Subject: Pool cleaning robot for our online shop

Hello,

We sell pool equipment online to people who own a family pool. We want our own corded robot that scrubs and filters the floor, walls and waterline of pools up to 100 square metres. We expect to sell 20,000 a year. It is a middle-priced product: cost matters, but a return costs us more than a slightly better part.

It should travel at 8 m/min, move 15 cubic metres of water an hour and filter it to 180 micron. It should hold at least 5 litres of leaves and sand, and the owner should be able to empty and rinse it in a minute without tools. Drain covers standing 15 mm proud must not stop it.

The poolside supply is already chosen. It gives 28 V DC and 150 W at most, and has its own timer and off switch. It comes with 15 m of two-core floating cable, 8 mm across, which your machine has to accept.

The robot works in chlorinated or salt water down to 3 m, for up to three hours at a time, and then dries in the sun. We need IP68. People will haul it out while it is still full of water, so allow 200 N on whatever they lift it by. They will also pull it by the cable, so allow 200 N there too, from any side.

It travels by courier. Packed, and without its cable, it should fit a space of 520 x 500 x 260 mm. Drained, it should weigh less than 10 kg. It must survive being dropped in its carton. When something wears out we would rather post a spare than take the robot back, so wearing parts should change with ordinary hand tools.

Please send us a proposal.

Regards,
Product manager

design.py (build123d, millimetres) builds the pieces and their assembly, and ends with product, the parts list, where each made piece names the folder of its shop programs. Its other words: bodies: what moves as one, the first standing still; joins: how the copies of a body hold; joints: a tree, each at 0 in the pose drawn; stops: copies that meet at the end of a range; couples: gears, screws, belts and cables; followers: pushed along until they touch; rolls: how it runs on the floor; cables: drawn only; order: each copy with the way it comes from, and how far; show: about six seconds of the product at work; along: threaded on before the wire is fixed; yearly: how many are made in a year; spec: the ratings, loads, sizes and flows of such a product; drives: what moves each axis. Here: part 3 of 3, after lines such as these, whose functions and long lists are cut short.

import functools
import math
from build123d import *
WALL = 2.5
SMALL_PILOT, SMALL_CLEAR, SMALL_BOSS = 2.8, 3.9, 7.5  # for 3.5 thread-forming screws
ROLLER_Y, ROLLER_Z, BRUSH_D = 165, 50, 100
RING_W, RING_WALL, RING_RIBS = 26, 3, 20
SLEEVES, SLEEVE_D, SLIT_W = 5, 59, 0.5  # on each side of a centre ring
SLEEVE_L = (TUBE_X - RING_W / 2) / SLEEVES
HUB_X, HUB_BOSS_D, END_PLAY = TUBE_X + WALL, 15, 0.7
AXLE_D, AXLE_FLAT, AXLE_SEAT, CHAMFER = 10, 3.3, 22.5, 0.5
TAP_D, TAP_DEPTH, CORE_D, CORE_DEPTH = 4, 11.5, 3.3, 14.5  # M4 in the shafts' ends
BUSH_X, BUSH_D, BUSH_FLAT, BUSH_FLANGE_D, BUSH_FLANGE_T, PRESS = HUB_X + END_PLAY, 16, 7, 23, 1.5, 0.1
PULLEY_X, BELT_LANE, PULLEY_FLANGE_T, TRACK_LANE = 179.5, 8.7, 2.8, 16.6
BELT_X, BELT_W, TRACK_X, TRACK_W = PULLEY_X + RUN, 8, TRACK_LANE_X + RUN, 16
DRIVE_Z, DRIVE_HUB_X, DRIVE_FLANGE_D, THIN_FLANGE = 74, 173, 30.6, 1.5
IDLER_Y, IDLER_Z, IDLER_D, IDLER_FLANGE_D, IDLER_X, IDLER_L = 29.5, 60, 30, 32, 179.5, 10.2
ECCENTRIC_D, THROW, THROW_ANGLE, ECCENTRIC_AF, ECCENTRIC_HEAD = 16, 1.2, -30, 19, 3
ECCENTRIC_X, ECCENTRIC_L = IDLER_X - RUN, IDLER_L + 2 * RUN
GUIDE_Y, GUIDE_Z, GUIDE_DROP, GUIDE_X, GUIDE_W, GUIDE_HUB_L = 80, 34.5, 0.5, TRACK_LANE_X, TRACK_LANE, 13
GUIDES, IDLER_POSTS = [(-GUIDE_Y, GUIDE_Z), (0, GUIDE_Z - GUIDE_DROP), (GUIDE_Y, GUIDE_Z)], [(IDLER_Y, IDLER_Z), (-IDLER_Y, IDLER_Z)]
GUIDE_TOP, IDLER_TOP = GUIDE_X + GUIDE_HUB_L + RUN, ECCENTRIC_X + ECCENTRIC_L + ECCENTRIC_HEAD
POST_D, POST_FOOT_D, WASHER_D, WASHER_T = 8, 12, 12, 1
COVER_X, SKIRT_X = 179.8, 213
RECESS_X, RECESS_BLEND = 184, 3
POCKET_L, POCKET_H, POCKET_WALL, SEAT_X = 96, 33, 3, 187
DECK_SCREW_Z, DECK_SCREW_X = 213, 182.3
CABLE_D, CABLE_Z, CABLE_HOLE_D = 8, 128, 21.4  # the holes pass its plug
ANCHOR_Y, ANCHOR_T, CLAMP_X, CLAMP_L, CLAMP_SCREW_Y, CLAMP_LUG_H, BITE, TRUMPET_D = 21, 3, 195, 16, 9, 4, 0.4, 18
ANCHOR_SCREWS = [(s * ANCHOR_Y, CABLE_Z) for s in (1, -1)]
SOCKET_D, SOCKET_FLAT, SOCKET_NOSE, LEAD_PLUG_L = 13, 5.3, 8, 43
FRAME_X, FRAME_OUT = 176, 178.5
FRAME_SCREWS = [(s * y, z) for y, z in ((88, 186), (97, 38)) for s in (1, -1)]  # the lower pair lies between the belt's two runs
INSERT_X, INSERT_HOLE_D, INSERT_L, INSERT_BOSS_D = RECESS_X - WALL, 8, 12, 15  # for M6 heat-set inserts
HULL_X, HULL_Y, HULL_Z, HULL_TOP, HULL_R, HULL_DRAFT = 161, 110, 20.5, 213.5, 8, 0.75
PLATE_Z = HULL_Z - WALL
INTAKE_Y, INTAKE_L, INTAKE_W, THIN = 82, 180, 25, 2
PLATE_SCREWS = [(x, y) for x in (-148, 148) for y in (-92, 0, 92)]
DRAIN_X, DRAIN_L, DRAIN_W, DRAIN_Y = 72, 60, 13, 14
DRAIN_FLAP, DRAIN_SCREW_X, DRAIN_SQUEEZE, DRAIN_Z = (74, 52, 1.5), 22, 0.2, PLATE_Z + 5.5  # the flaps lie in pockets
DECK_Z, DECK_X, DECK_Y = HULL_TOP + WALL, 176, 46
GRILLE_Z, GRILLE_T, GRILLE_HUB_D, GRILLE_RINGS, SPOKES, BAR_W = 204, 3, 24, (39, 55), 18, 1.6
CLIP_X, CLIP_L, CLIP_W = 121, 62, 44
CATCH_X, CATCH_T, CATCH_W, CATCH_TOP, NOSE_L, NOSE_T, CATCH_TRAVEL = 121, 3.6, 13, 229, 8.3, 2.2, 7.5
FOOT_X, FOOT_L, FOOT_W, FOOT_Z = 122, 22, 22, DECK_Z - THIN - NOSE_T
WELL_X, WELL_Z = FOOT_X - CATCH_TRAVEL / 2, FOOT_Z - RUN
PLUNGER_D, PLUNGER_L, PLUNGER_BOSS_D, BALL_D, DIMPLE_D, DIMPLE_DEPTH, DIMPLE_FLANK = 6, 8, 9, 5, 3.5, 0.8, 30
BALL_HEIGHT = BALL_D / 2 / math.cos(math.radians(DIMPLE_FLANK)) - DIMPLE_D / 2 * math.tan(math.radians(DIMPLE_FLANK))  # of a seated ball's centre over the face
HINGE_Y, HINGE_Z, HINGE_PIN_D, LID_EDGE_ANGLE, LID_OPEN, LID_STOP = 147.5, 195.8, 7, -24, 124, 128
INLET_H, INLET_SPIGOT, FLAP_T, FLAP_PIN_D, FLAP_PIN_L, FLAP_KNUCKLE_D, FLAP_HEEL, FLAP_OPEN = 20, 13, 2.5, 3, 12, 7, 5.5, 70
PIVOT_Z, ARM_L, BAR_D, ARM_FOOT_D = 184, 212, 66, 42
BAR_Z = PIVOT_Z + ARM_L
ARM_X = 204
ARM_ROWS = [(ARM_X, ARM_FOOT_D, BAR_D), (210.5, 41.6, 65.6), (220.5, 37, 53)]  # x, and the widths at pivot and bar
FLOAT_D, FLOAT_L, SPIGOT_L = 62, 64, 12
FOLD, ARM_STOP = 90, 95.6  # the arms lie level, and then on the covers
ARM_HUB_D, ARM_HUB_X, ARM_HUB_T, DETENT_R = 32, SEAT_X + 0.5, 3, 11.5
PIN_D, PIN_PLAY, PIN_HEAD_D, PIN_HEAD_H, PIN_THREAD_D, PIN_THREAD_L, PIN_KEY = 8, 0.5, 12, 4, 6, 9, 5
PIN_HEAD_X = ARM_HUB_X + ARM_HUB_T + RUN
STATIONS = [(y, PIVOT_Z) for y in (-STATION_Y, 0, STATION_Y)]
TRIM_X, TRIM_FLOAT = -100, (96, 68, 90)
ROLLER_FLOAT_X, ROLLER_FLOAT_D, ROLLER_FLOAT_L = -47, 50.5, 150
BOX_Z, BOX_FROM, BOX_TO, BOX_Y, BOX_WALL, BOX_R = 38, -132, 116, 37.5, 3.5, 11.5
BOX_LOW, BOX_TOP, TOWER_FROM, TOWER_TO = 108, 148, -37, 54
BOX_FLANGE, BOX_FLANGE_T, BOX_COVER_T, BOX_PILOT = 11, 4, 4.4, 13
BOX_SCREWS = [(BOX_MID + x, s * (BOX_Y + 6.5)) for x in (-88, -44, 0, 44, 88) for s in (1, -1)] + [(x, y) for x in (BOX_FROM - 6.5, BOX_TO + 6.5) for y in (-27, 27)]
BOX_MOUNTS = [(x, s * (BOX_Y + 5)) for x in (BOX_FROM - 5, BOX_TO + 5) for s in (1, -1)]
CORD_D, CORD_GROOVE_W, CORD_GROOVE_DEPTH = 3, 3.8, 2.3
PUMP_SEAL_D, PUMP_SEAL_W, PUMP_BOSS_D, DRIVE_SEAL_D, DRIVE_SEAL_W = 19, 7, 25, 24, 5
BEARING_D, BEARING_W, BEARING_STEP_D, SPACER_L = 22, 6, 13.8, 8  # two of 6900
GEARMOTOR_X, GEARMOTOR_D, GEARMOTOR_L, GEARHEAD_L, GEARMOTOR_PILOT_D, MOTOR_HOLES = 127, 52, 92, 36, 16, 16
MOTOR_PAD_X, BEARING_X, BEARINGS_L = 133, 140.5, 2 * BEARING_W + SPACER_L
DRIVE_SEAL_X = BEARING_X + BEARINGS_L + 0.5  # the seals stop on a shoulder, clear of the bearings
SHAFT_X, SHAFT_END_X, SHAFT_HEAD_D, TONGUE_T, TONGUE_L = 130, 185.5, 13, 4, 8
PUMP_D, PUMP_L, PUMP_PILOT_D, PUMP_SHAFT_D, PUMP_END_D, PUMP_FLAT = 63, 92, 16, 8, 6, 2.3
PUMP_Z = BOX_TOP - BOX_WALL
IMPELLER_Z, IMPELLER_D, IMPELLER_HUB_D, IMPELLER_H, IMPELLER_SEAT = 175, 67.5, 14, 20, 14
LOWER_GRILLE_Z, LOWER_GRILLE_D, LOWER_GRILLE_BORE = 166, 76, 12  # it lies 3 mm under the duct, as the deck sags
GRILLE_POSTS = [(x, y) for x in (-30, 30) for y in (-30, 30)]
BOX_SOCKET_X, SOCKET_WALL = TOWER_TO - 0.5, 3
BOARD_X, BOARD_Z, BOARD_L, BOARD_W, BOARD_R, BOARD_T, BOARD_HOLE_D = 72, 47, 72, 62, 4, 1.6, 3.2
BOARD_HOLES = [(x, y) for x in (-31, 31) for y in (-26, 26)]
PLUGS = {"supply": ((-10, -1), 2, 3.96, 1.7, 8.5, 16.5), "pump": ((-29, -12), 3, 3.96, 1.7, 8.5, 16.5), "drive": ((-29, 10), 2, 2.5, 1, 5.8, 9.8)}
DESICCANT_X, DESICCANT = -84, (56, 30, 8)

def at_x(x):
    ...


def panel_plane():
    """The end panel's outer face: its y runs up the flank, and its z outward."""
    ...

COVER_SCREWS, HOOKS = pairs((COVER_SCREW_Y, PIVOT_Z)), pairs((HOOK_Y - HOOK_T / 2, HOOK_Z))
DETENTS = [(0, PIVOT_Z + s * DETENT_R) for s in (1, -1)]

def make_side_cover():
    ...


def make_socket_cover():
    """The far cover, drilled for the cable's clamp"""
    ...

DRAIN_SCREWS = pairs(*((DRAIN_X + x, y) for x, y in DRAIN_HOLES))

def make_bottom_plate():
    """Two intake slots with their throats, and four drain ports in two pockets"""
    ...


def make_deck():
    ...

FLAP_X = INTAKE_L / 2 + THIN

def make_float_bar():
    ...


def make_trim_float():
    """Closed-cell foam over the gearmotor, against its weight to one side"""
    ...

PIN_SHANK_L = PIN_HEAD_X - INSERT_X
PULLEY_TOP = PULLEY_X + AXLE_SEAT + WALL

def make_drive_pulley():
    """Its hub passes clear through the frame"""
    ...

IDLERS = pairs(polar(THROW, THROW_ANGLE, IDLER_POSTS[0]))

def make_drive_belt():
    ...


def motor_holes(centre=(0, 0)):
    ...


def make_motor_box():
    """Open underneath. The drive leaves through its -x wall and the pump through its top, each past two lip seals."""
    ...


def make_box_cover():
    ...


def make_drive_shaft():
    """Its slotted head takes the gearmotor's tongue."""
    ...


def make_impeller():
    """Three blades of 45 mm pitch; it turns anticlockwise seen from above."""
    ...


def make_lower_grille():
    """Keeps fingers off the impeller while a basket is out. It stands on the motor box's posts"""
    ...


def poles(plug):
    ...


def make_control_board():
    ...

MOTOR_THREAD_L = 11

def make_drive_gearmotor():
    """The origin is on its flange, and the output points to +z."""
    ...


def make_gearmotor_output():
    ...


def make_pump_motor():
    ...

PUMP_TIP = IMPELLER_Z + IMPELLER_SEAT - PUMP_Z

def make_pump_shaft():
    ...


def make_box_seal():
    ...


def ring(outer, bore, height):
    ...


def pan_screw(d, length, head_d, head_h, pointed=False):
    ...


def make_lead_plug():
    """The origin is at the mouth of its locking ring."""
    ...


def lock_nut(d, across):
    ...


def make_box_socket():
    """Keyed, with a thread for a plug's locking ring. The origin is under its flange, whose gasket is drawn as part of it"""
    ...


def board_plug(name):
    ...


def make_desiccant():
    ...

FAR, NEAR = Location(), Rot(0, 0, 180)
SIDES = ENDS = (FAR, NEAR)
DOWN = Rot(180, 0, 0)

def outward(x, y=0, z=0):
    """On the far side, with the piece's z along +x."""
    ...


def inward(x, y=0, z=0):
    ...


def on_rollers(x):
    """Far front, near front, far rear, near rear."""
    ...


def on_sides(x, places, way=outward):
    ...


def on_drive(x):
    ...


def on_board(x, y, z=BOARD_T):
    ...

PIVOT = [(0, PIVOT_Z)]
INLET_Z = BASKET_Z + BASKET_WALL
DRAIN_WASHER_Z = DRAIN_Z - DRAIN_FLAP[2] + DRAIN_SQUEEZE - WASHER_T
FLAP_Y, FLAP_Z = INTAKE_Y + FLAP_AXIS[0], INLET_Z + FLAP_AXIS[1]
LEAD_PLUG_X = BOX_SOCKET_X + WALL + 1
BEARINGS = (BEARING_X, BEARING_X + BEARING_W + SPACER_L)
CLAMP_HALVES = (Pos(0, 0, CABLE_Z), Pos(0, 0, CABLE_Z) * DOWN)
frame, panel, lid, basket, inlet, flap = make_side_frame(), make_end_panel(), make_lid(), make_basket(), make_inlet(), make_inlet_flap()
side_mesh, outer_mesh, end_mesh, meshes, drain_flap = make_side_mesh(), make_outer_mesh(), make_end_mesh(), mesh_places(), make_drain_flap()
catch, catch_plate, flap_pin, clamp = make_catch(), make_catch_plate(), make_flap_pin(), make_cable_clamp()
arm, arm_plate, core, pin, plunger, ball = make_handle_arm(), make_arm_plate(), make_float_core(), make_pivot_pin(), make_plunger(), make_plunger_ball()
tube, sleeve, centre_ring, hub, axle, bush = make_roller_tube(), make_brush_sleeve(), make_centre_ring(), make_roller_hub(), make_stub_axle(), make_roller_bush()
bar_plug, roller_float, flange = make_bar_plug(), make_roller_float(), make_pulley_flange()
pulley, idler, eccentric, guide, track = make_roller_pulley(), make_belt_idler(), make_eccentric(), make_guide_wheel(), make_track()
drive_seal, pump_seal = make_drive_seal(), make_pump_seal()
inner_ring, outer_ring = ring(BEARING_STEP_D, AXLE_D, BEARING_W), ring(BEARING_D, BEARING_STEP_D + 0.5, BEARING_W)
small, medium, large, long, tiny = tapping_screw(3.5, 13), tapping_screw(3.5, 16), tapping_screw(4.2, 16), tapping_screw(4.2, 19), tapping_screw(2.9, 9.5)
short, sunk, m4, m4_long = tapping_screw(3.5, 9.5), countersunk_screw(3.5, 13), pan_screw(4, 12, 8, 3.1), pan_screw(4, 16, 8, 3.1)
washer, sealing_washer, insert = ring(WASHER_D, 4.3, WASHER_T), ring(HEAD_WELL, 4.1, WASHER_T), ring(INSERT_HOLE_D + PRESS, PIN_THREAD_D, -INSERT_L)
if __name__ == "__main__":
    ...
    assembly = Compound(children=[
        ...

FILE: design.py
        make_bottom_plate(),  # Bottom plate-1
        *[side * Pos(DRAIN_X, 0, DRAIN_Z - DRAIN_FLAP[2]) * drain_flap for side in SIDES],  # Drain flap
        *[Pos(x, y, PLATE_Z + SMALL_BOSS / 2 - 3.5) * DOWN * sunk for x, y in PLATE_SCREWS],  # Plate screw
        *[Pos(x, y, DRAIN_WASHER_Z) * washer for x, y in DRAIN_SCREWS],  # Drain washer
        *[Pos(x, y, DRAIN_WASHER_Z) * DOWN * short for x, y in DRAIN_SCREWS],  # Drain screw
        *[side * frame for side in SIDES],  # Side frame

        *[place * large for place in on_sides(FRAME_OUT, FRAME_SCREWS)],  # Frame screw
        *[place * insert for place in on_sides(INSERT_X, STATIONS)],  # Pivot insert
        *[place * bush for place in on_rollers(BUSH_X)],  # Roller bush
        make_socket_cover(),  # Socket cover-1
        NEAR * make_side_cover(),  # Side cover-1
        *[place * small for place in on_sides(FRAME_OUT + WALL, COVER_SCREWS)],  # Cover screw
        *[end * panel_plane().location * panel for end in ENDS],  # End panel
        make_deck(),  # Deck-1
        *[place * small for place in on_sides(DECK_SCREW_X, [(0, DECK_SCREW_Z)])],  # Deck screw
        *[side * Pos(CATCH_X, 0, FOOT_Z) * catch for side in SIDES],  # Catch
        *[side * Pos(CLIP_X, 0, DECK_Z - THIN) * catch_plate for side in SIDES],  # Catch plate
        *[end * lid for end in ENDS],  # Lid
        *[end * basket for end in ENDS],  # Basket
        *[end * meshes["inner"] * side_mesh for end in ENDS],  # Side mesh
        *[end * meshes["outer"] * outer_mesh for end in ENDS],  # Outer mesh
        *[end * meshes[side] * end_mesh for end in ENDS for side in ("end", "other end")],  # End mesh
        *[end * Pos(0, INTAKE_Y, INLET_Z) * inlet for end in ENDS],  # Inlet
        *[end * Pos(0, FLAP_Y, FLAP_Z) * flap for end in ENDS],  # Inlet flap
        *[end * way(s * (FLAP_X + 5.3 - FLAP_PIN_L), FLAP_Y, FLAP_Z) * flap_pin for end in ENDS for way, s in ((outward, 1), (inward, -1))],  # Flap pin
        *[side * arm for side in SIDES],  # Handle arm
        *[side * arm_plate for side in SIDES],  # Arm plate
        Pos(0, 0, BAR_Z) * make_float_bar(),  # Float bar-1
        *[place * core for place in on_sides(ARM_X - SPIGOT_L - FLOAT_L, [(0, BAR_Z)])],  # Float core
        *[side * at_x(ARM_X).location * Pos(0, BAR_Z) * bar_plug for side in SIDES],  # Bar plug
        *[place * large for place in on_sides(ARM_X + 2 * WALL, [(0, BAR_Z)])],  # Arm screw
        *[place * pin for place in on_sides(PIN_HEAD_X, PIVOT)],  # Pivot pin
        *[place * plunger for place in on_sides(ARM_HUB_X, DETENTS, inward) + [side * Pos(WELL_X, 0, WELL_Z) for side in SIDES]],  # Detent plunger
        *[place * ball for place in on_sides(SEAT_X + BALL_HEIGHT, DETENTS) + [side * Pos(WELL_X, 0, FOOT_Z - BALL_HEIGHT) for side in SIDES]],  # Detent ball
        *[place * tube for place in on_rollers(0)[::2]],  # Roller tube
        *[place * roller_float for place in on_rollers(ROLLER_FLOAT_X)[::2]],  # Roller float
        *[place * centre_ring for place in on_rollers(0)[::2]],  # Centre ring
        *[place * sleeve for k in range(SLEEVES) for place in on_rollers(RING_W / 2 + k * SLEEVE_L)],  # Brush sleeve
        *[place * hub for place in on_rollers(HUB_X)],  # Roller hub
        *[place * axle for place in on_rollers(HUB_X - AXLE_SEAT)],  # Stub axle
        *[place * DOWN * m4 for place in on_rollers(HUB_X - AXLE_SEAT - WALL)],  # Hub screw
        *[place * pulley for place in on_rollers(PULLEY_X)],  # Roller pulley
        *[place * flange for place in on_rollers(PULLEY_TOP)],  # Pulley flange
        *[place * m4 for place in on_rollers(PULLEY_TOP + THIN_FLANGE)],  # Pulley screw
        on_drive(SHAFT_END_X + THIN) * m4,  # Pulley screw-5
        on_drive(DRIVE_HUB_X) * make_drive_pulley(),  # Drive pulley-1
        NEAR * Pos(BELT_X, 0, 0) * make_drive_belt(),  # Drive belt-1
        *[NEAR * outward(IDLER_X, *place) * idler for place in IDLERS],  # Belt idler
        *[NEAR * outward(ECCENTRIC_X, *post) * Rot(0, 0, s * (90 + THROW_ANGLE)) * eccentric for s, post in zip((1, -1), IDLER_POSTS)],  # Eccentric
        *[place * guide for place in on_sides(GUIDE_X, GUIDES)],  # Guide wheel
        *[side * Pos(TRACK_X, 0, 0) * track for side in SIDES],  # Track
        *[place * washer for place in on_sides(GUIDE_TOP, GUIDES) + on_sides(IDLER_TOP, IDLER_POSTS)[2:]],  # Post washer
        *[place * small for place in on_sides(GUIDE_TOP + WASHER_T, GUIDES) + on_sides(IDLER_TOP + WASHER_T, IDLER_POSTS)[2:]],  # Post screw
        make_motor_box(),  # Motor box-1
        Pos(TRIM_X, 0, BOX_LOW) * make_trim_float(),  # Trim float-1
        make_box_cover(),  # Box cover-1
        Pos(0, 0, BOX_Z - CORD_GROOVE_DEPTH) * make_box_seal(),  # Box seal-1
        *[Pos(x, y, BOX_Z - BOX_COVER_T) * DOWN * medium for x, y in BOX_SCREWS],  # Box screw
        *[Pos(x, y, BOX_Z + BOX_FLANGE_T) * long for x, y in BOX_MOUNTS],  # Mount screw
        on_drive(GEARMOTOR_X) * make_drive_gearmotor(),  # Drive gearmotor-1
        on_drive(GEARMOTOR_X) * make_gearmotor_output(),  # Gearmotor output-1
        on_drive(SHAFT_X) * make_drive_shaft(),  # Drive shaft-1
        *[on_drive(x) * inner_ring for x in BEARINGS],  # Bearing inner ring
        *[on_drive(x) * outer_ring for x in BEARINGS],  # Bearing outer ring
        on_drive(BEARING_X + BEARING_W) * ring(SHAFT_HEAD_D, AXLE_D + 0.2, SPACER_L),  # Bearing spacer-1
        *[on_drive(DRIVE_SEAL_X + k * DRIVE_SEAL_W) * drive_seal for k in (0, 1)],  # Drive seal
        *[on_drive(MOTOR_PAD_X) * Pos(place) * sealing_washer for place in motor_holes()],  # Sealing washer
        *[on_drive(MOTOR_PAD_X + WASHER_T) * Pos(place) * m4_long for place in motor_holes()],  # Gearmotor screw
        Pos(0, 0, PUMP_Z) * make_pump_motor(),  # Pump motor-1
        Pos(0, 0, PUMP_Z) * make_pump_shaft(),  # Pump rotor-1
        *[Pos(0, 0, BOX_TOP + k * PUMP_SEAL_W) * pump_seal for k in (0, 1)],  # Pump seal
        *[Pos(*place, BOX_TOP) * sealing_washer for place in motor_holes()],  # Sealing washer
        *[Pos(*place, BOX_TOP + WASHER_T) * m4 for place in motor_holes()],  # Pump screw
        Pos(0, 0, LOWER_GRILLE_Z) * make_lower_grille(),  # Lower grille-1
        *[Pos(x, y, LOWER_GRILLE_Z + GRILLE_T) * small for x, y in GRILLE_POSTS],  # Grille screw
        Pos(0, 0, IMPELLER_Z) * make_impeller(),  # Impeller-1
        Pos(0, 0, IMPELLER_Z + IMPELLER_SEAT + WALL) * pan_screw(3, 8, 5.6, 2.4),  # Impeller screw-1
        Pos(on_board(0, 0, 0)) * make_control_board(),  # Control board-1
        *[Pos(on_board(*place)) * tiny for place in BOARD_HOLES],  # Board screw
        Pos(on_board(*PLUGS["supply"][0])) * board_plug("supply"),  # Board plug-1
        Pos(on_board(*PLUGS["pump"][0])) * board_plug("pump"),  # Pump plug-1
        Pos(on_board(*PLUGS["drive"][0])) * board_plug("drive"),  # Drive plug-1
        Pos(DESICCANT_X, 0, BOX_Z) * make_desiccant(),  # Desiccant-1
        outward(BOX_SOCKET_X, 0, CABLE_Z) * make_box_socket(),  # Box socket-1
        inward(BOX_SOCKET_X - SOCKET_WALL, 0, CABLE_Z) * lock_nut(SOCKET_D, 17),  # Socket nut-1
        outward(LEAD_PLUG_X, 0, CABLE_Z) * make_lead_plug(),  # Lead plug-1
        *[half * clamp for half in CLAMP_HALVES],  # Cable clamp
        *[half * Pos(CLAMP_X, CLAMP_SCREW_Y, CLAMP_LUG_H) * small for half in CLAMP_HALVES],  # Clamp screw
        *[outward(RECESS_X + ANCHOR_T, *place) * medium for place in ANCHOR_SCREWS],  # Anchor screw
    ])


def made(name, material, finish, **more):
    return {name: {"folder": name.lower().replace(" ", "_"), "material": material, "finish": finish, **more}}


def screws(size, *names, finish="stainless steel", **more):
    return {name: {"bought": size, "material": "stainless steel 316", "finish": finish, **more} for name in names}


def thread(d, pitch, start, end, male=False, at=(0, 0)):
    return {"male": male, "d": d, "pitch": pitch, "from": [*at, start], "to": [*at, end]}


def copies(name, *numbers):
    return [f"{name}-{n}" for n in numbers]


def every(name, count):
    return copies(name, *range(1, count + 1))


def hinge(name, on, at, axis=(1, 0, 0), **more):
    return {"name": name, "type": "hinge", "on": on, "moves": name, "at": list(at), "axis": list(axis), **more}


def slide(name, on, at, axis, travel, **more):
    return {"name": name, "type": "slide", "on": on, "moves": name, "at": list(at), "axis": list(axis), "range": [0, travel], **more}


def put(names, way=None, travel=40, **more):
    return {"put": [names] if isinstance(names, str) else names, **({"from": list(way), "travel": travel} if way else {}), **more}


BLACK, WHITE, BLUE, NATURAL = "#161616 plastic", "#f4f4f0 plastic", "#1d46e0 plastic", "#ecebe4 plastic"
MESH = "#8e8e8e fabric"
POM, STAINLESS = "acetal (POM)", "stainless steel 316"
UP, UNDER, OUT = (0, 0, 1), (0, 0, -1), {1: (1, 0, 0), 2: (-1, 0, 0)}  # side 1 is the far one
GEARMOTOR = "DC gear motor 28 V 25 W, 75:1, 48 rpm, 2 N m, with thermal protector"
PUMP_MOTOR = "DC motor 28 V 75 W, 2800 rpm, on two ball bearings, with thermal protector"
BELT_NAME = "toothed belt T5 x 8, 900 long, corded PU"
TRACK_NAME = "elastic toothed belt T5 x 16, 166 teeth, PU without cords, moulded 3% short"  # 805 round when free; stretched on to its pitch, so that it needs no tensioner
PLUNGER = "press-in ball plunger 6 x 8, acetal, with stainless spring of 6 to 12 N"
BOARD_PLUGS = ["Board plug-1", "Pump plug-1", "Drive plug-1"]
ROLLERS = {"front roller": (1, (1, 2)), "rear roller": (2, (3, 4))}
LIDS = {"rear": (1, 1), "front": (2, -1)}  # the copy's number, and the sign of its y
CATCHES = {"far": (1, 1), "near": (2, -1)}  # the copy's number, and the sign of its x
GUIDE_PLACES = [(s * (GUIDE_X + GUIDE_W / 2), s * y, z) for s in (1, -1) for y, z in GUIDES]
# By the ball's number: the body of its plunger, its place, the way in which it is pushed back, and the copy with its dimples
BALLS = dict(enumerate([*(("handle", (s * (SEAT_X + BALL_HEIGHT), y, z), (s, 0, 0), cover) for s, cover in ((1, "Socket cover-1"), (-1, "Side cover-1")) for y, z in DETENTS),
                        *(("frame", (s * WELL_X, 0, FOOT_Z - BALL_HEIGHT), UNDER, f"Catch-{n}") for n, s in CATCHES.values())], 1))
CATCHES_ASIDE = {name: way for n, s in CATCHES.values() for name, way in ((f"Detent ball-{n + 4}", [0, 0, -1.5]), (f"Catch-{n}", [-s * CATCH_TRAVEL, 0, 0]))}
UNLOCKED = {f"{side} catch": CATCH_TRAVEL for side in CATCHES}


def flaps(angle):
    return {f"{end} flap": angle for end in LIDS}


def sleeves(end):
    """Those on one end of a roller, from the centre ring outward."""
    return copies("Brush sleeve", *range(end, 4 * SLEEVES + 1, 4))


def roller_steps(n, ends):
    steps = [put(f"Roller tube-{n}"), put(f"Roller float-{n}", OUT[2], 300), put(f"Centre ring-{n}", OUT[1], 200)]
    for end, side in zip(ends, OUT):
        hub_steps = [put(f"Roller hub-{end}"), put(f"Stub axle-{end}", OUT[side]), put(f"Hub screw-{end}", OUT[3 - side], 20)]
        steps += [*(put(name, OUT[side], 160) for name in sleeves(end)), put(f"@hub {end}", OUT[side])]
        yield {"group": f"hub {end}", "steps": hub_steps}
    yield {"group": f"roller {n}", "steps": steps}


def basket_steps(n):
    s = 3 - 2 * n
    cloth = [put(f"Side mesh-{n}", (0, -s, 0), 20), put(f"Outer mesh-{n}", (0, s, 0), 30), put(f"End mesh-{2 * n - 1}", OUT[n], 30), put(f"End mesh-{2 * n}", OUT[3 - n], 30)]
    yield {"group": f"inlet {n}", "steps": [put(f"Inlet-{n}"), put(f"Inlet flap-{n}", UP), put(f"Flap pin-{2 * n - 1}", OUT[n], 20), put(f"Flap pin-{2 * n}", OUT[3 - n], 20)]}
    yield {"group": f"basket {n}", "steps": [put(f"Basket-{n}"), *cloth, put(f"@inlet {n}", UP, 180)]}


def frame_steps(n):
    return {"group": f"frame {n}", "steps": [put(f"Side frame-{n}"), put(copies("Pivot insert", *range(3 * n - 2, 3 * n + 1)), OUT[n], 20), put(copies("Roller bush", n, n + 2), OUT[3 - n], 20)]}


def track_steps(n):
    wheels = tuple(range(3 * n - 2, 3 * n + 1))
    posts = wheels + ((7, 8) if n == 2 else ())
    # The belt is endless: without its idlers it is slack, and is laid over the pulleys' flanges
    drive = [put("Drive pulley-1", OUT[n]), put("Pulley screw-5", OUT[n], 20), put(every("Belt idler", 2), OUT[n], 20), put(every("Eccentric", 2), OUT[n], 20), put("Drive belt-1", in_place="wound")] if n == 2 else []
    return [put(copies("Roller pulley", n, n + 2), OUT[n]), *drive, put(copies("Guide wheel", *wheels), OUT[n]), put(copies("Post washer", *posts), OUT[n], 20), put(copies("Post screw", *posts), OUT[n], 20),
            put(f"Track-{n}", OUT[n]), put(copies("Pulley flange", n, n + 2), OUT[n], 20), put(copies("Pulley screw", n, n + 2), OUT[n], 20)]


def plunger_steps(numbers, way):
    return [put([f"Detent plunger-{n}", f"Detent ball-{n}"], way, 15) for n in numbers]


def arm_steps(n):
    return {"group": f"arm {n}", "steps": [put(f"Arm plate-{n}"), put(f"Handle arm-{n}", OUT[n], 20), *plunger_steps((2 * n - 1, 2 * n), OUT[3 - n])]}


SLACK_X, SLACK_Z, SLACK_R = 96, 73, 8


def slack(x, y):
    """A loop over the board, from x and back to it, which lets the box's cover down far enough to pull the plugs."""
    top = SLACK_Z + 2 * SLACK_R
    return [((x, y, SLACK_Z), (1, 0, 0)), ((SLACK_X, y, SLACK_Z), (1, 0, 0)), ((SLACK_X + SLACK_R, y, SLACK_Z + SLACK_R), UP), ((SLACK_X, y, top), (-1, 0, 0)), ((x, y, top), (-1, 0, 0))]


def board_wires(plug, route, d=2.2):
    """A red and a black core from a plug's outer poles, side by side along a route of (x, y, z) and headings."""
    starts = [on_board(*poles(plug)[k], BOARD_T + PLUGS[plug][-1]) for k in (0, -1)]
    return [{"d": d, "finish": f"{colour} plastic", "through": [["frame", list(start), list(UP)], *(["frame", [p[0], p[1] + s * 1.3, p[2]], list(way)] for p, way in route)]} for colour, s, start in zip(("red", "black"), (1, -1), starts)]


product = {
    "name": "Robotic pool cleaner",
    "yearly": 20000,
    "pieces": {
        **made("Hull", "ABS", BLACK), **made("Bottom plate", "ABS", BLACK), **made("Drain flap", "rubber EPDM", "black rubber"),
        **made("Side frame", "PP-GF30", BLACK), **made("Side cover", "ASA", BLACK), **made("Socket cover", "ASA", BLACK),
        **made("End panel", "ASA", WHITE), **made("Lid", "ASA", WHITE), **made("Deck", "ASA", BLUE), **made("Catch plate", "ASA", BLUE), **made("Catch", POM, "#2b2b2b plastic"),
        **made("Basket", "PP", WHITE), **made("Side mesh", "PP", MESH), **made("Outer mesh", "PP", MESH), **made("End mesh", "PP", MESH),
        **made("Inlet", "PP", BLACK), **made("Inlet flap", "TPU", "black rubber"),
        **made("Handle arm", "ASA", BLACK), **made("Arm plate", "ASA", BLACK), **made("Float bar", "ASA", WHITE), **made("Bar plug", "ASA", WHITE),
        **made("Float core", "foam", "white foam"), **made("Roller float", "foam", "white foam"), **made("Trim float", "foam", "white foam"),
        **made("Pivot pin", STAINLESS, "blackened steel", threads=[thread(PIN_THREAD_D, 1, -PIN_SHANK_L, -PIN_SHANK_L - PIN_THREAD_L, True)]),
        **made("Cable clamp", "PP-GF30", BLACK), **made("Pulley flange", POM, NATURAL),
        **made("Roller tube", "PVC", "grey plastic"), **made("Centre ring", "TPE", WHITE), **made("Brush sleeve", "TPE", "#262624 rubber"),
        **made("Roller hub", POM, NATURAL), **made("Stub axle", STAINLESS, "stainless steel"), **made("Roller bush", POM, NATURAL),
        **made("Roller pulley", POM, NATURAL), **made("Drive pulley", POM, NATURAL), **made("Belt idler", POM, NATURAL), **made("Eccentric", "PP-GF30", BLACK), **made("Guide wheel", POM, NATURAL),
        **made("Motor box", "PBT-GF30", BLACK), **made("Box cover", "PBT-GF30", BLACK), **made("Drive shaft", STAINLESS, "stainless steel"),
        **made("Lower grille", "ABS", BLACK), **made("Impeller", "PP-GF30", "#e9dca8 plastic"), **made("Control board", "FR4", "green"),
        **screws("TAPPING 3.5x9.5", "Drain screw"), **screws("TAPPING 3.5x13", "Post screw", "Clamp screw", "Grille screw"), **screws("TAPPING 3.5x16", "Box screw", "Anchor screw"),
        **screws("TAPPING 3.5x13", "Cover screw", "Deck screw", finish="blackened steel"), **screws("TAPPING 4.2x16", "Arm screw", finish="blackened steel"),
        **screws("countersunk screw for plastics, 3.5 x 13, A4", "Plate screw", grams=0.8, threads=[thread(3.5, -1.575, -1.75, -13, True)]),
        **screws("TAPPING 4.2x16", "Frame screw"), **screws("TAPPING 4.2x19", "Mount screw"), **screws("TAPPING 2.9x9.5", "Board screw"),
        **screws("ISO7045 M4x12 with locking patch", "Hub screw", "Pulley screw", "Pump screw"), **screws("ISO7045 M4x16 with locking patch", "Gearmotor screw"), **screws("ISO7045 M3x8 with locking patch", "Impeller screw"),
        **screws("wide washer ISO 7093, 4.3 x 12 x 1, A4", "Post washer", "Drain washer"),
        "Flap pin": {"bought": "grooved pin ISO 8741, 3 x 12, A4", "material": STAINLESS, "finish": "stainless steel", "grams": 0.7},  # its raised grooves are left off
        # Its knurl, 8.5 across, is left off
        "Pivot insert": {"bought": "knurled heat-set insert M6 x 12 for a hole of 8, self-locking", "material": STAINLESS, "finish": "stainless steel", "grams": 2.3, "threads": [thread(PIN_THREAD_D, 1, 0, -INSERT_L)]},
        "Detent plunger": {"bought": PLUNGER, "material": POM, "finish": "black plastic", "grams": 0.3},
        "Detent ball": {"bought": PLUNGER, "material": POM, "finish": "white plastic", "grams": 0.1},
        "Bearing spacer": {"bought": "spacer sleeve 10.2 x 13 x 8", "material": "mild steel S235", "finish": "zinc steel", "grams": 3},
        "Bearing inner ring": {"bought": "BEARING 6900"},
        "Bearing outer ring": {"bought": "BEARING 6900"},
        # Each motor's armature and gears are weighed with its case
        "Drive gearmotor": {"bought": GEARMOTOR, "material": "mild steel S235", "finish": "zinc steel", "grams": 790, "threads": [thread(TAP_D, 0.7, 0, -MOTOR_THREAD_L, at=p) for p in motor_holes()]},
        "Gearmotor output": {"bought": GEARMOTOR, "material": "steel C45", "finish": "steel", "grams": 9},
        "Pump motor": {"bought": PUMP_MOTOR, "material": "mild steel S235", "finish": "dark grey paint", "grams": 950, "threads": [thread(TAP_D, 0.7, 0, -MOTOR_THREAD_L, at=p) for p in motor_holes()]},
        "Pump rotor": {"bought": PUMP_MOTOR, "material": STAINLESS, "finish": "stainless steel", "grams": 50, "threads": [thread(3, 0.5, PUMP_TIP, PUMP_TIP - 8)]},
        "Drive belt": {"bought": BELT_NAME, "material": "TPU", "finish": "black rubber", "grams": 17},
        "Track": {"bought": TRACK_NAME, "material": "TPU", "finish": "#b9a825 rubber", "grams": 32},
        "Drive seal": {"bought": "lip seal 10 x 24 x 5, NBR, stainless spring", "material": "rubber NBR", "finish": "black rubber", "grams": 3},
        "Pump seal": {"bought": "lip seal 8 x 19 x 7, NBR, stainless spring", "material": "rubber NBR", "finish": "black rubber", "grams": 3},
        "Box seal": {"bought": "O-ring 195 x 3, NBR", "material": "rubber NBR", "finish": "black rubber", "grams": 5},
        "Sealing washer": {"bought": "bonded sealing washer M4, A4 and NBR", "material": STAINLESS, "finish": "stainless steel", "grams": 0.3},
        "Board plug": {"bought": "JST VH header with its keyed plug, 2 poles, 10 A", "material": "PA6", "finish": "white plastic", "grams": 1.5},
        "Pump plug": {"bought": "JST VH header with its keyed plug, 3 poles, 10 A", "material": "PA6", "finish": "white plastic", "grams": 2},
        "Drive plug": {"bought": "JST XH header with its keyed plug, 2 poles, 3 A", "material": "PA6", "finish": "white plastic", "grams": 0.5},
        "Desiccant": {"bought": "bag of silica gel, 10 g, self-adhesive", "material": "fabric", "finish": "#d9b98a fabric", "grams": 10},
        "Lead plug": {"bought": "keyed cable plug SP13 with cable clamp, 2 poles, 13 A, IP68", "material": "PA6", "finish": "black plastic", "grams": 12, "threads": [thread(SOCKET_D, 1, 0, SOCKET_NOSE - 1)]},
        "Box socket": {"bought": "keyed panel socket SP13, 2 poles, 13 A, IP68, with gasket, potted", "material": "PA6", "finish": "black plastic", "grams": 5,
                       "threads": [thread(SOCKET_D, 1, 0, -8, True), thread(SOCKET_D, 1, WALL, WALL + SOCKET_NOSE, True)]},
        "Socket nut": {"bought": "socket lock nut M13 x 1", "material": "PA6", "finish": "black plastic", "grams": 1, "threads": [thread(SOCKET_D, 1, 0, 4)]},
    },
    "bodies": {
        "frame": ["Hull-1"],
        "drive": ["Gearmotor output-1", "Drive shaft-1", *every("Bearing inner ring", 2), "Bearing spacer-1", "Drive pulley-1", "Pulley screw-5"],
        "impeller": ["Pump rotor-1", "Impeller-1", "Impeller screw-1"],
        **{name: [f"Roller tube-{n}", f"Roller float-{n}", f"Centre ring-{n}", *(c for end in ends for c in sleeves(end)),
                  *(c for piece in ("Roller hub", "Stub axle", "Hub screw", "Roller pulley", "Pulley flange", "Pulley screw") for c in copies(piece, *ends))] for name, (n, ends) in ROLLERS.items()},
        **{f"idler {n}": [f"Belt idler-{n}"] for n in (1, 2)},
        **{f"guide {n}": [f"Guide wheel-{n}"] for n in range(1, 7)},
        "handle": ["Float bar-1", *every("Detent plunger", 4), *(c for piece in ("Handle arm", "Arm plate", "Bar plug", "Float core", "Arm screw") for c in every(piece, 2))],
        **{f"detent {n}": [f"Detent ball-{n}"] for n in BALLS},
        **{f"{side} catch": [f"Catch-{n}"] for side, (n, s) in CATCHES.items()},
        **{f"{end} lid": [f"Lid-{n}"] for end, (n, s) in LIDS.items()},
        **{f"{end} basket": [f"Basket-{n}", f"Inlet-{n}", f"Side mesh-{n}", f"Outer mesh-{n}", *(c for piece in ("End mesh", "Flap pin") for c in copies(piece, 2 * n - 1, 2 * n))] for end, (n, s) in LIDS.items()},
        **{f"{end} flap": [f"Inlet flap-{n}"] for end, (n, s) in LIDS.items()},
    },
    "joins": [
        # The knurled inserts are sunk in hot, not pressed cold; of a board plug, only the header is soldered
        *(join for n in range(1, 7) for join in ([f"Pivot insert-{n}", f"Side frame-{(n + 2) // 3}", "press"], [f"Detent plunger-{n}", f"Arm plate-{(n + 1) // 2}" if n < 5 else "Deck-1", "press"])),
        *(join for n in (1, 2) for join in (
            [f"Catch plate-{n}", "Deck-1", "weld"], [f"Handle arm-{n}", f"Arm plate-{n}", "weld"], [f"Roller float-{n}", f"Roller tube-{n}", "press"], [f"Centre ring-{n}", f"Roller tube-{n}", "press"],
            [f"Inlet-{n}", f"Basket-{n}", "weld"], [f"Float core-{n}", "Float bar-1", "press"], [f"Bar plug-{n}", "Float bar-1", "glue"], [f"Drive seal-{n}", "Motor box-1", "press"], [f"Pump seal-{n}", "Motor box-1", "press"],
            [f"Side mesh-{n}", f"Basket-{n}", "weld"], [f"Outer mesh-{n}", f"Basket-{n}", "weld"], [f"Bearing outer ring-{n}", "Motor box-1", "press"], [f"Bearing inner ring-{n}", "Drive shaft-1", "press"])),
        *(join for n in (1, 2, 3, 4) for join in (
            [f"Roller bush-{n}", f"Side frame-{2 - n % 2}", "press"], [f"Roller hub-{n}", f"Roller tube-{(n + 1) // 2}", "press"], *([name, f"Roller tube-{(n + 1) // 2}", "press"] for name in sleeves(n)),
            [f"Flap pin-{n}", f"Inlet-{(n + 1) // 2}", "press"], [f"End mesh-{n}", f"Basket-{(n + 1) // 2}", "weld"])),
        *([plug, "Control board-1", "solder"] for plug in BOARD_PLUGS),
        ["Socket cover-1", "Side frame-1", "snap"], ["Side cover-1", "Side frame-2", "snap"], ["Desiccant-1", "Box cover-1", "glue"], ["Trim float-1", "Motor box-1", "glue"],
    ],
    "joints": [
        hinge("drive", "frame", (-BEARING_X, 0, DRIVE_Z)),
        hinge("impeller", "frame", (0, 0, BOX_TOP), UP),
        hinge("front roller", "frame", (0, -ROLLER_Y, ROLLER_Z)),
        hinge("rear roller", "frame", (0, ROLLER_Y, ROLLER_Z)),
        *(hinge(f"idler {n}", "frame", (-IDLER_X - IDLER_L / 2, -y, z)) for n, (y, z) in enumerate(IDLERS, 1)),
        *(hinge(f"guide {n}", "frame", place) for n, place in enumerate(GUIDE_PLACES, 1)),
        hinge("handle", "frame", (0, 0, PIVOT_Z), range=[-ARM_STOP, ARM_STOP], holds_by=["Detent ball-1", "Socket cover-1"]),
        *(slide(f"detent {n}", body, place, way, BALL_D / 2 - BALL_HEIGHT) for n, (body, place, way, seat) in BALLS.items()),
        *(slide(f"{side} catch", "frame", (s * CATCH_X, 0, FOOT_Z), (-s, 0, 0), CATCH_TRAVEL, holds_by=[f"Detent ball-{n + 4}", f"Catch-{n}"]) for side, (n, s) in CATCHES.items()),
        *(hinge(f"{end} lid", "frame", (0, s * HINGE_Y, HINGE_Z), (-s, 0, 0), range=[0, LID_STOP], after=UNLOCKED, holds_by="hand") for end, (n, s) in LIDS.items()),
        *(slide(f"{end} basket", "frame", (0, s * INTAKE_Y, HULL_TOP), UP, 185, after={**UNLOCKED, f"{end} lid": LID_OPEN}, comes_out=True, holds_by="hand") for end, (n, s) in LIDS.items()),
        *(hinge(f"{end} flap", f"{end} basket", (0, s * FLAP_Y, FLAP_Z), (s, 0, 0), range=[0, FLAP_OPEN], holds_by="load") for end, (n, s) in LIDS.items()),
    ],
    "stops": [
        *({"joint": "handle", "at": at, "between": ["Handle arm-2", "Side cover-1"]} for at in (-ARM_STOP, ARM_STOP)),
        *({"joint": f"{side} catch", "at": at, "between": [f"Catch-{n}", "Deck-1"]} for side, (n, s) in CATCHES.items() for at in (0, CATCH_TRAVEL)),
        *(stop for end, (n, s) in LIDS.items() for stop in (
            {"joint": f"{end} lid", "at": 0, "between": [f"Lid-{n}", f"Basket-{n}"]}, {"joint": f"{end} lid", "at": LID_STOP, "between": [f"Lid-{n}", f"End panel-{n}"]},
            {"joint": f"{end} basket", "at": 0, "between": [f"Basket-{n}", "Hull-1"]}, *({"joint": f"{end} flap", "at": at, "between": [f"Inlet flap-{n}", f"Inlet-{n}"]} for at in (0, FLAP_OPEN)))),
    ],
    "couples": [
        {"follows": "front roller", "drive": "drive", "between": ["Roller pulley-2", "Drive pulley-1"], "belt": "Drive belt-1"},
        {"follows": "rear roller", "drive": "drive", "between": ["Roller pulley-4", "Drive pulley-1"], "belt": "Drive belt-1"},
        # The idlers turn the other way because they run on the belt's back; it isn't crossed
        *({"follows": f"idler {n}", "drive": "drive", "between": [f"Belt idler-{n}", "Drive pulley-1"], "belt": "Drive belt-1", "crossed": True} for n in (1, 2)),
        *({"follows": f"guide {n}", "drive": "front roller", "between": [f"Guide wheel-{n}", f"Roller pulley-{(n + 2) // 3}"], "belt": f"Track-{(n + 2) // 3}"} for n in range(1, 7)),
    ],
    "followers": [{"joint": f"detent {n}", "between": [f"Detent ball-{n}", seat], "toward": -1} for n, (body, place, way, seat) in BALLS.items()],
    "rolls": {"along": [0, -1, 0], "wheels": [["front roller", "Centre ring-1"], ["rear roller", "Centre ring-2"]], "driven_by": "front roller"},
    "drives": [
        {"joint": "drive", "by": ["Drive gearmotor-1", "Gearmotor output-1"], "rated": 2, "peak": 2.4, "speed": 288},  # 48 rpm x 18 / 34 on 100 mm: 8 m/min
        {"joint": "impeller", "by": ["Pump motor-1", "Pump rotor-1"], "rated": 0.25, "peak": 0.29, "speed": 16800},
    ],
    # Rails: 28 V DC, 5.4 A at most, from the poolside box, whose off key and timer cut it; it comes by the floating cable, its plug and the box's socket to J1, fused at 6.3 A.
    # 5 V, 20 mA from U1 for the controller U2, the tilt switches SW1 and SW2 and the thermistor R12, which stand on the board; U2 rests both motors when the box passes 70 C.
    # Drive gearmotor: 0.9 A, from the bridge U3 by J3 and the drive pair; the shunt R1 limits it to 1.06 A, which the belt's teeth bear.
    # Pump motor: 3.4 A, soft-started and pulsed for 15 m3/h, 4 A at most, from the transistor Q1 by J2 and the pump pair; the amplifier U4 reads its shunt R2. There is no brake, encoder or fan.
    "cables": [
        # The 15 m of floating cable beyond the clamp are left off
        {"d": CABLE_D, "finish": "blue rubber", "through": [["frame", [x, 0, CABLE_Z], [1, 0, 0]] for x in (LEAD_PLUG_X + LEAD_PLUG_L - 14, HULL_X, CLAMP_X, SKIRT_X)]},
        *board_wires("supply", [*slack(70, 0), ((45, 0, SLACK_Z + 2 * SLACK_R), (-1, 0, 0)), ((36, 0, 98), UP), ((36, 0, CABLE_Z - 8), UP), ((BOX_SOCKET_X - 11, 0, CABLE_Z), (1, 0, 0))]),
        *board_wires("pump", [*slack(52, -14), ((math.sqrt(PUMP_D**2 / 4 - 14**2), -14, SLACK_Z + 2 * SLACK_R), (-1, 0, 0))]),
        *board_wires("drive", [((38, 20, 74), (-0.3, 1, 0)), ((33, 27, 62), UNDER), ((18, 25, 48), (-1, 0, 0)), ((-20, 25, 48), (-1, 0, 0)), ((-31, 22, 58), UP), ((GEARMOTOR_L - GEARMOTOR_X - 4, 20, 66), (-1, 0, 0))], 1.7),
    ],
    "order": [
        {"group": "box cover", "steps": [put("Box cover-1"), put("Box seal-1", UP, 10), put("Desiccant-1", UP, 20), put("Control board-1", UP, 20), put(BOARD_PLUGS, UP, 20), put(every("Board screw", 4), UP, 20)]},
        {"group": "shaft", "steps": [put("Drive shaft-1"), put(["Bearing inner ring-1", "Bearing outer ring-1"], OUT[2], 50), put("Bearing spacer-1", OUT[2], 50), put(["Bearing inner ring-2", "Bearing outer ring-2"], OUT[2], 50)]},

        {"group": "motor unit", "steps": [
            put("Motor box-1"), put("Box socket-1", OUT[1], 20), put("Socket nut-1", path=[[-12, 0, 0], [0, 0, -110]]), put(["Drive gearmotor-1", "Gearmotor output-1"], path=[[16, 0, 0], [0, 0, -80]]),
            put(copies("Sealing washer", 1, 2, 3, 4), OUT[2], 45), put(every("Gearmotor screw", 4), OUT[2], 60), put("@shaft", OUT[2], 50), put("Drive seal-1", OUT[2], 30), put("Drive seal-2", OUT[2], 30),
            put(["Pump motor-1", "Pump rotor-1"], UNDER, 160), put(copies("Sealing washer", 5, 6, 7, 8), UP), put(every("Pump screw", 4), UP), put("Pump seal-1", UP, 50), put("Pump seal-2", UP, 50),
            put("Lower grille-1", UP), put(every("Grille screw", 4), UP, 20),
            put("@box cover", UNDER), put(every("Box screw", len(BOX_SCREWS)), UNDER, 20), put("Impeller-1", UP, 20), put("Impeller screw-1", UP, 20)]},
        {"group": "deck", "steps": [put("Deck-1"), *plunger_steps((5, 6), UP), put(every("Catch", 2), UP, 15), put(every("Catch plate", 2), UP, 25, aside=CATCHES_ASIDE)]},
        {"group": "bottom", "steps": [put("Bottom plate-1"), put(every("Drain flap", 2), UNDER, 10), put(every("Drain washer", 4), UNDER, 10), put(every("Drain screw", 4), UNDER, 20)]},
        *(group for n, ends in ROLLERS.values() for group in roller_steps(n, ends)),
        *(group for n in (1, 2) for group in (*basket_steps(n), frame_steps(n), arm_steps(n))),
        put("Hull-1"), put("@motor unit", path=[[28, 0, 0], [0, 0, 200]]), put(every("Mount screw", 4), UP, 190), put("Trim float-1", UP, 110),
        put("@bottom", UNDER), put(every("Plate screw", 6), UNDER, 20),
        put("@frame 1", OUT[1]), put(copies("Frame screw", 1, 2, 3, 4), OUT[1], 20),
        put("@roller 1", OUT[2], 400), put("@roller 2", OUT[2], 400), put(every("End panel", 2), OUT[2], 380),
        put("@frame 2", OUT[2]), put(copies("Frame screw", 5, 6, 7, 8), OUT[2], 20),
        *track_steps(1), *track_steps(2),
        put("@deck", UP, 60), put("@basket 1", UP, 190), put("@basket 2", UP, 190),
        put(every("Lid", 2), UP, 50, aside=CATCHES_ASIDE),
        put("Socket cover-1", OUT[1]), put("Side cover-1", OUT[2]),
        *(put([*copies("Cover screw", 2 * n - 1, 2 * n), f"Deck screw-{n}"], OUT[n], 30) for n in OUT),
        # The clamp is shut on the cable first, and follows its plug in; the plug's ring is tightened through a basket's bay
        {"group": "clamp", "steps": [put("Cable clamp-2"), put("Cable clamp-1", UP, 20), put("Clamp screw-1", UP, 20), put("Clamp screw-2", UNDER, 20)]},
        put("Lead plug-1", OUT[1], 170), put("@clamp", OUT[1], 60), put(every("Anchor screw", 2), OUT[1], 45),
        {"group": "bar", "steps": [put("Float bar-1"), *(put(f"{piece}-{n}", OUT[n], 100) for piece in ("Float core", "Bar plug") for n in OUT)]},
        put("@arm 1", OUT[1]), put("Pivot pin-1", OUT[1], 60), put("@bar", OUT[2], 20), put("Arm screw-1", OUT[1], 30),
        put("@arm 2", OUT[2]), put("Pivot pin-2", OUT[2], 60), put("Arm screw-2", OUT[2], 30),
    ],
    "show": [
        {"move": {"impeller": 720, **flaps(FLAP_OPEN)}, "seconds": 0.4},
        {"move": {"drive": 480, "impeller": 3960}, "seconds": 1.7, "steady": True},
        {"move": {"drive": 0, "impeller": 7200}, "seconds": 1.7, "steady": True},
        {"move": {"handle": FOLD, **UNLOCKED, **flaps(0)}, "seconds": 0.8},
        {"move": {"front lid": LID_OPEN, "rear lid": LID_OPEN}, "seconds": 0.8},
        {"move": {"front basket": 150, "rear basket": 150}, "seconds": 0.8},
    ],
    "spec": {
        "grams": 7500,
        "size": [2 * ARM_ROWS[-1][0], 2 * ROLLER_Y + BRUSH_D, BAR_Z + BAR_D / 2],
        "volts": 28, "watts": 150, "ip": 68,
        "loads": [{"on": "Float bar-1", "newtons": 200, "way": list(UP), "at": [0, 0, BAR_Z - BAR_D / 2]},  # lifted out full of water
                  {"on": "Cable clamp-1", "newtons": 200, "way": list(UP), "at": [CLAMP_X + CLAMP_L / 2, 0, CABLE_Z + CABLE_D / 2]}],  # or by its cable
        # 15 m3/h: up each throat and past its flap into the basket; then through the lower grille, up the duct and through the upper one.
        "flows": [*({"of": "water", "bar": 0.05, "in": [0, s * INTAKE_Y, HULL_Z], "out": [0, s * INTAKE_Y, 150], "open": {f"{end} flap": FLAP_OPEN}, "shut": {f"{end} flap": 0}, "bore": 15} for end, (n, s) in LIDS.items()),
                  {"of": "water", "bar": 0.05, "in": [-80, 45, 150], "out": [0, GRILLE_RINGS[1] / 2 + 4, DECK_Z - 2]}],
    },
}
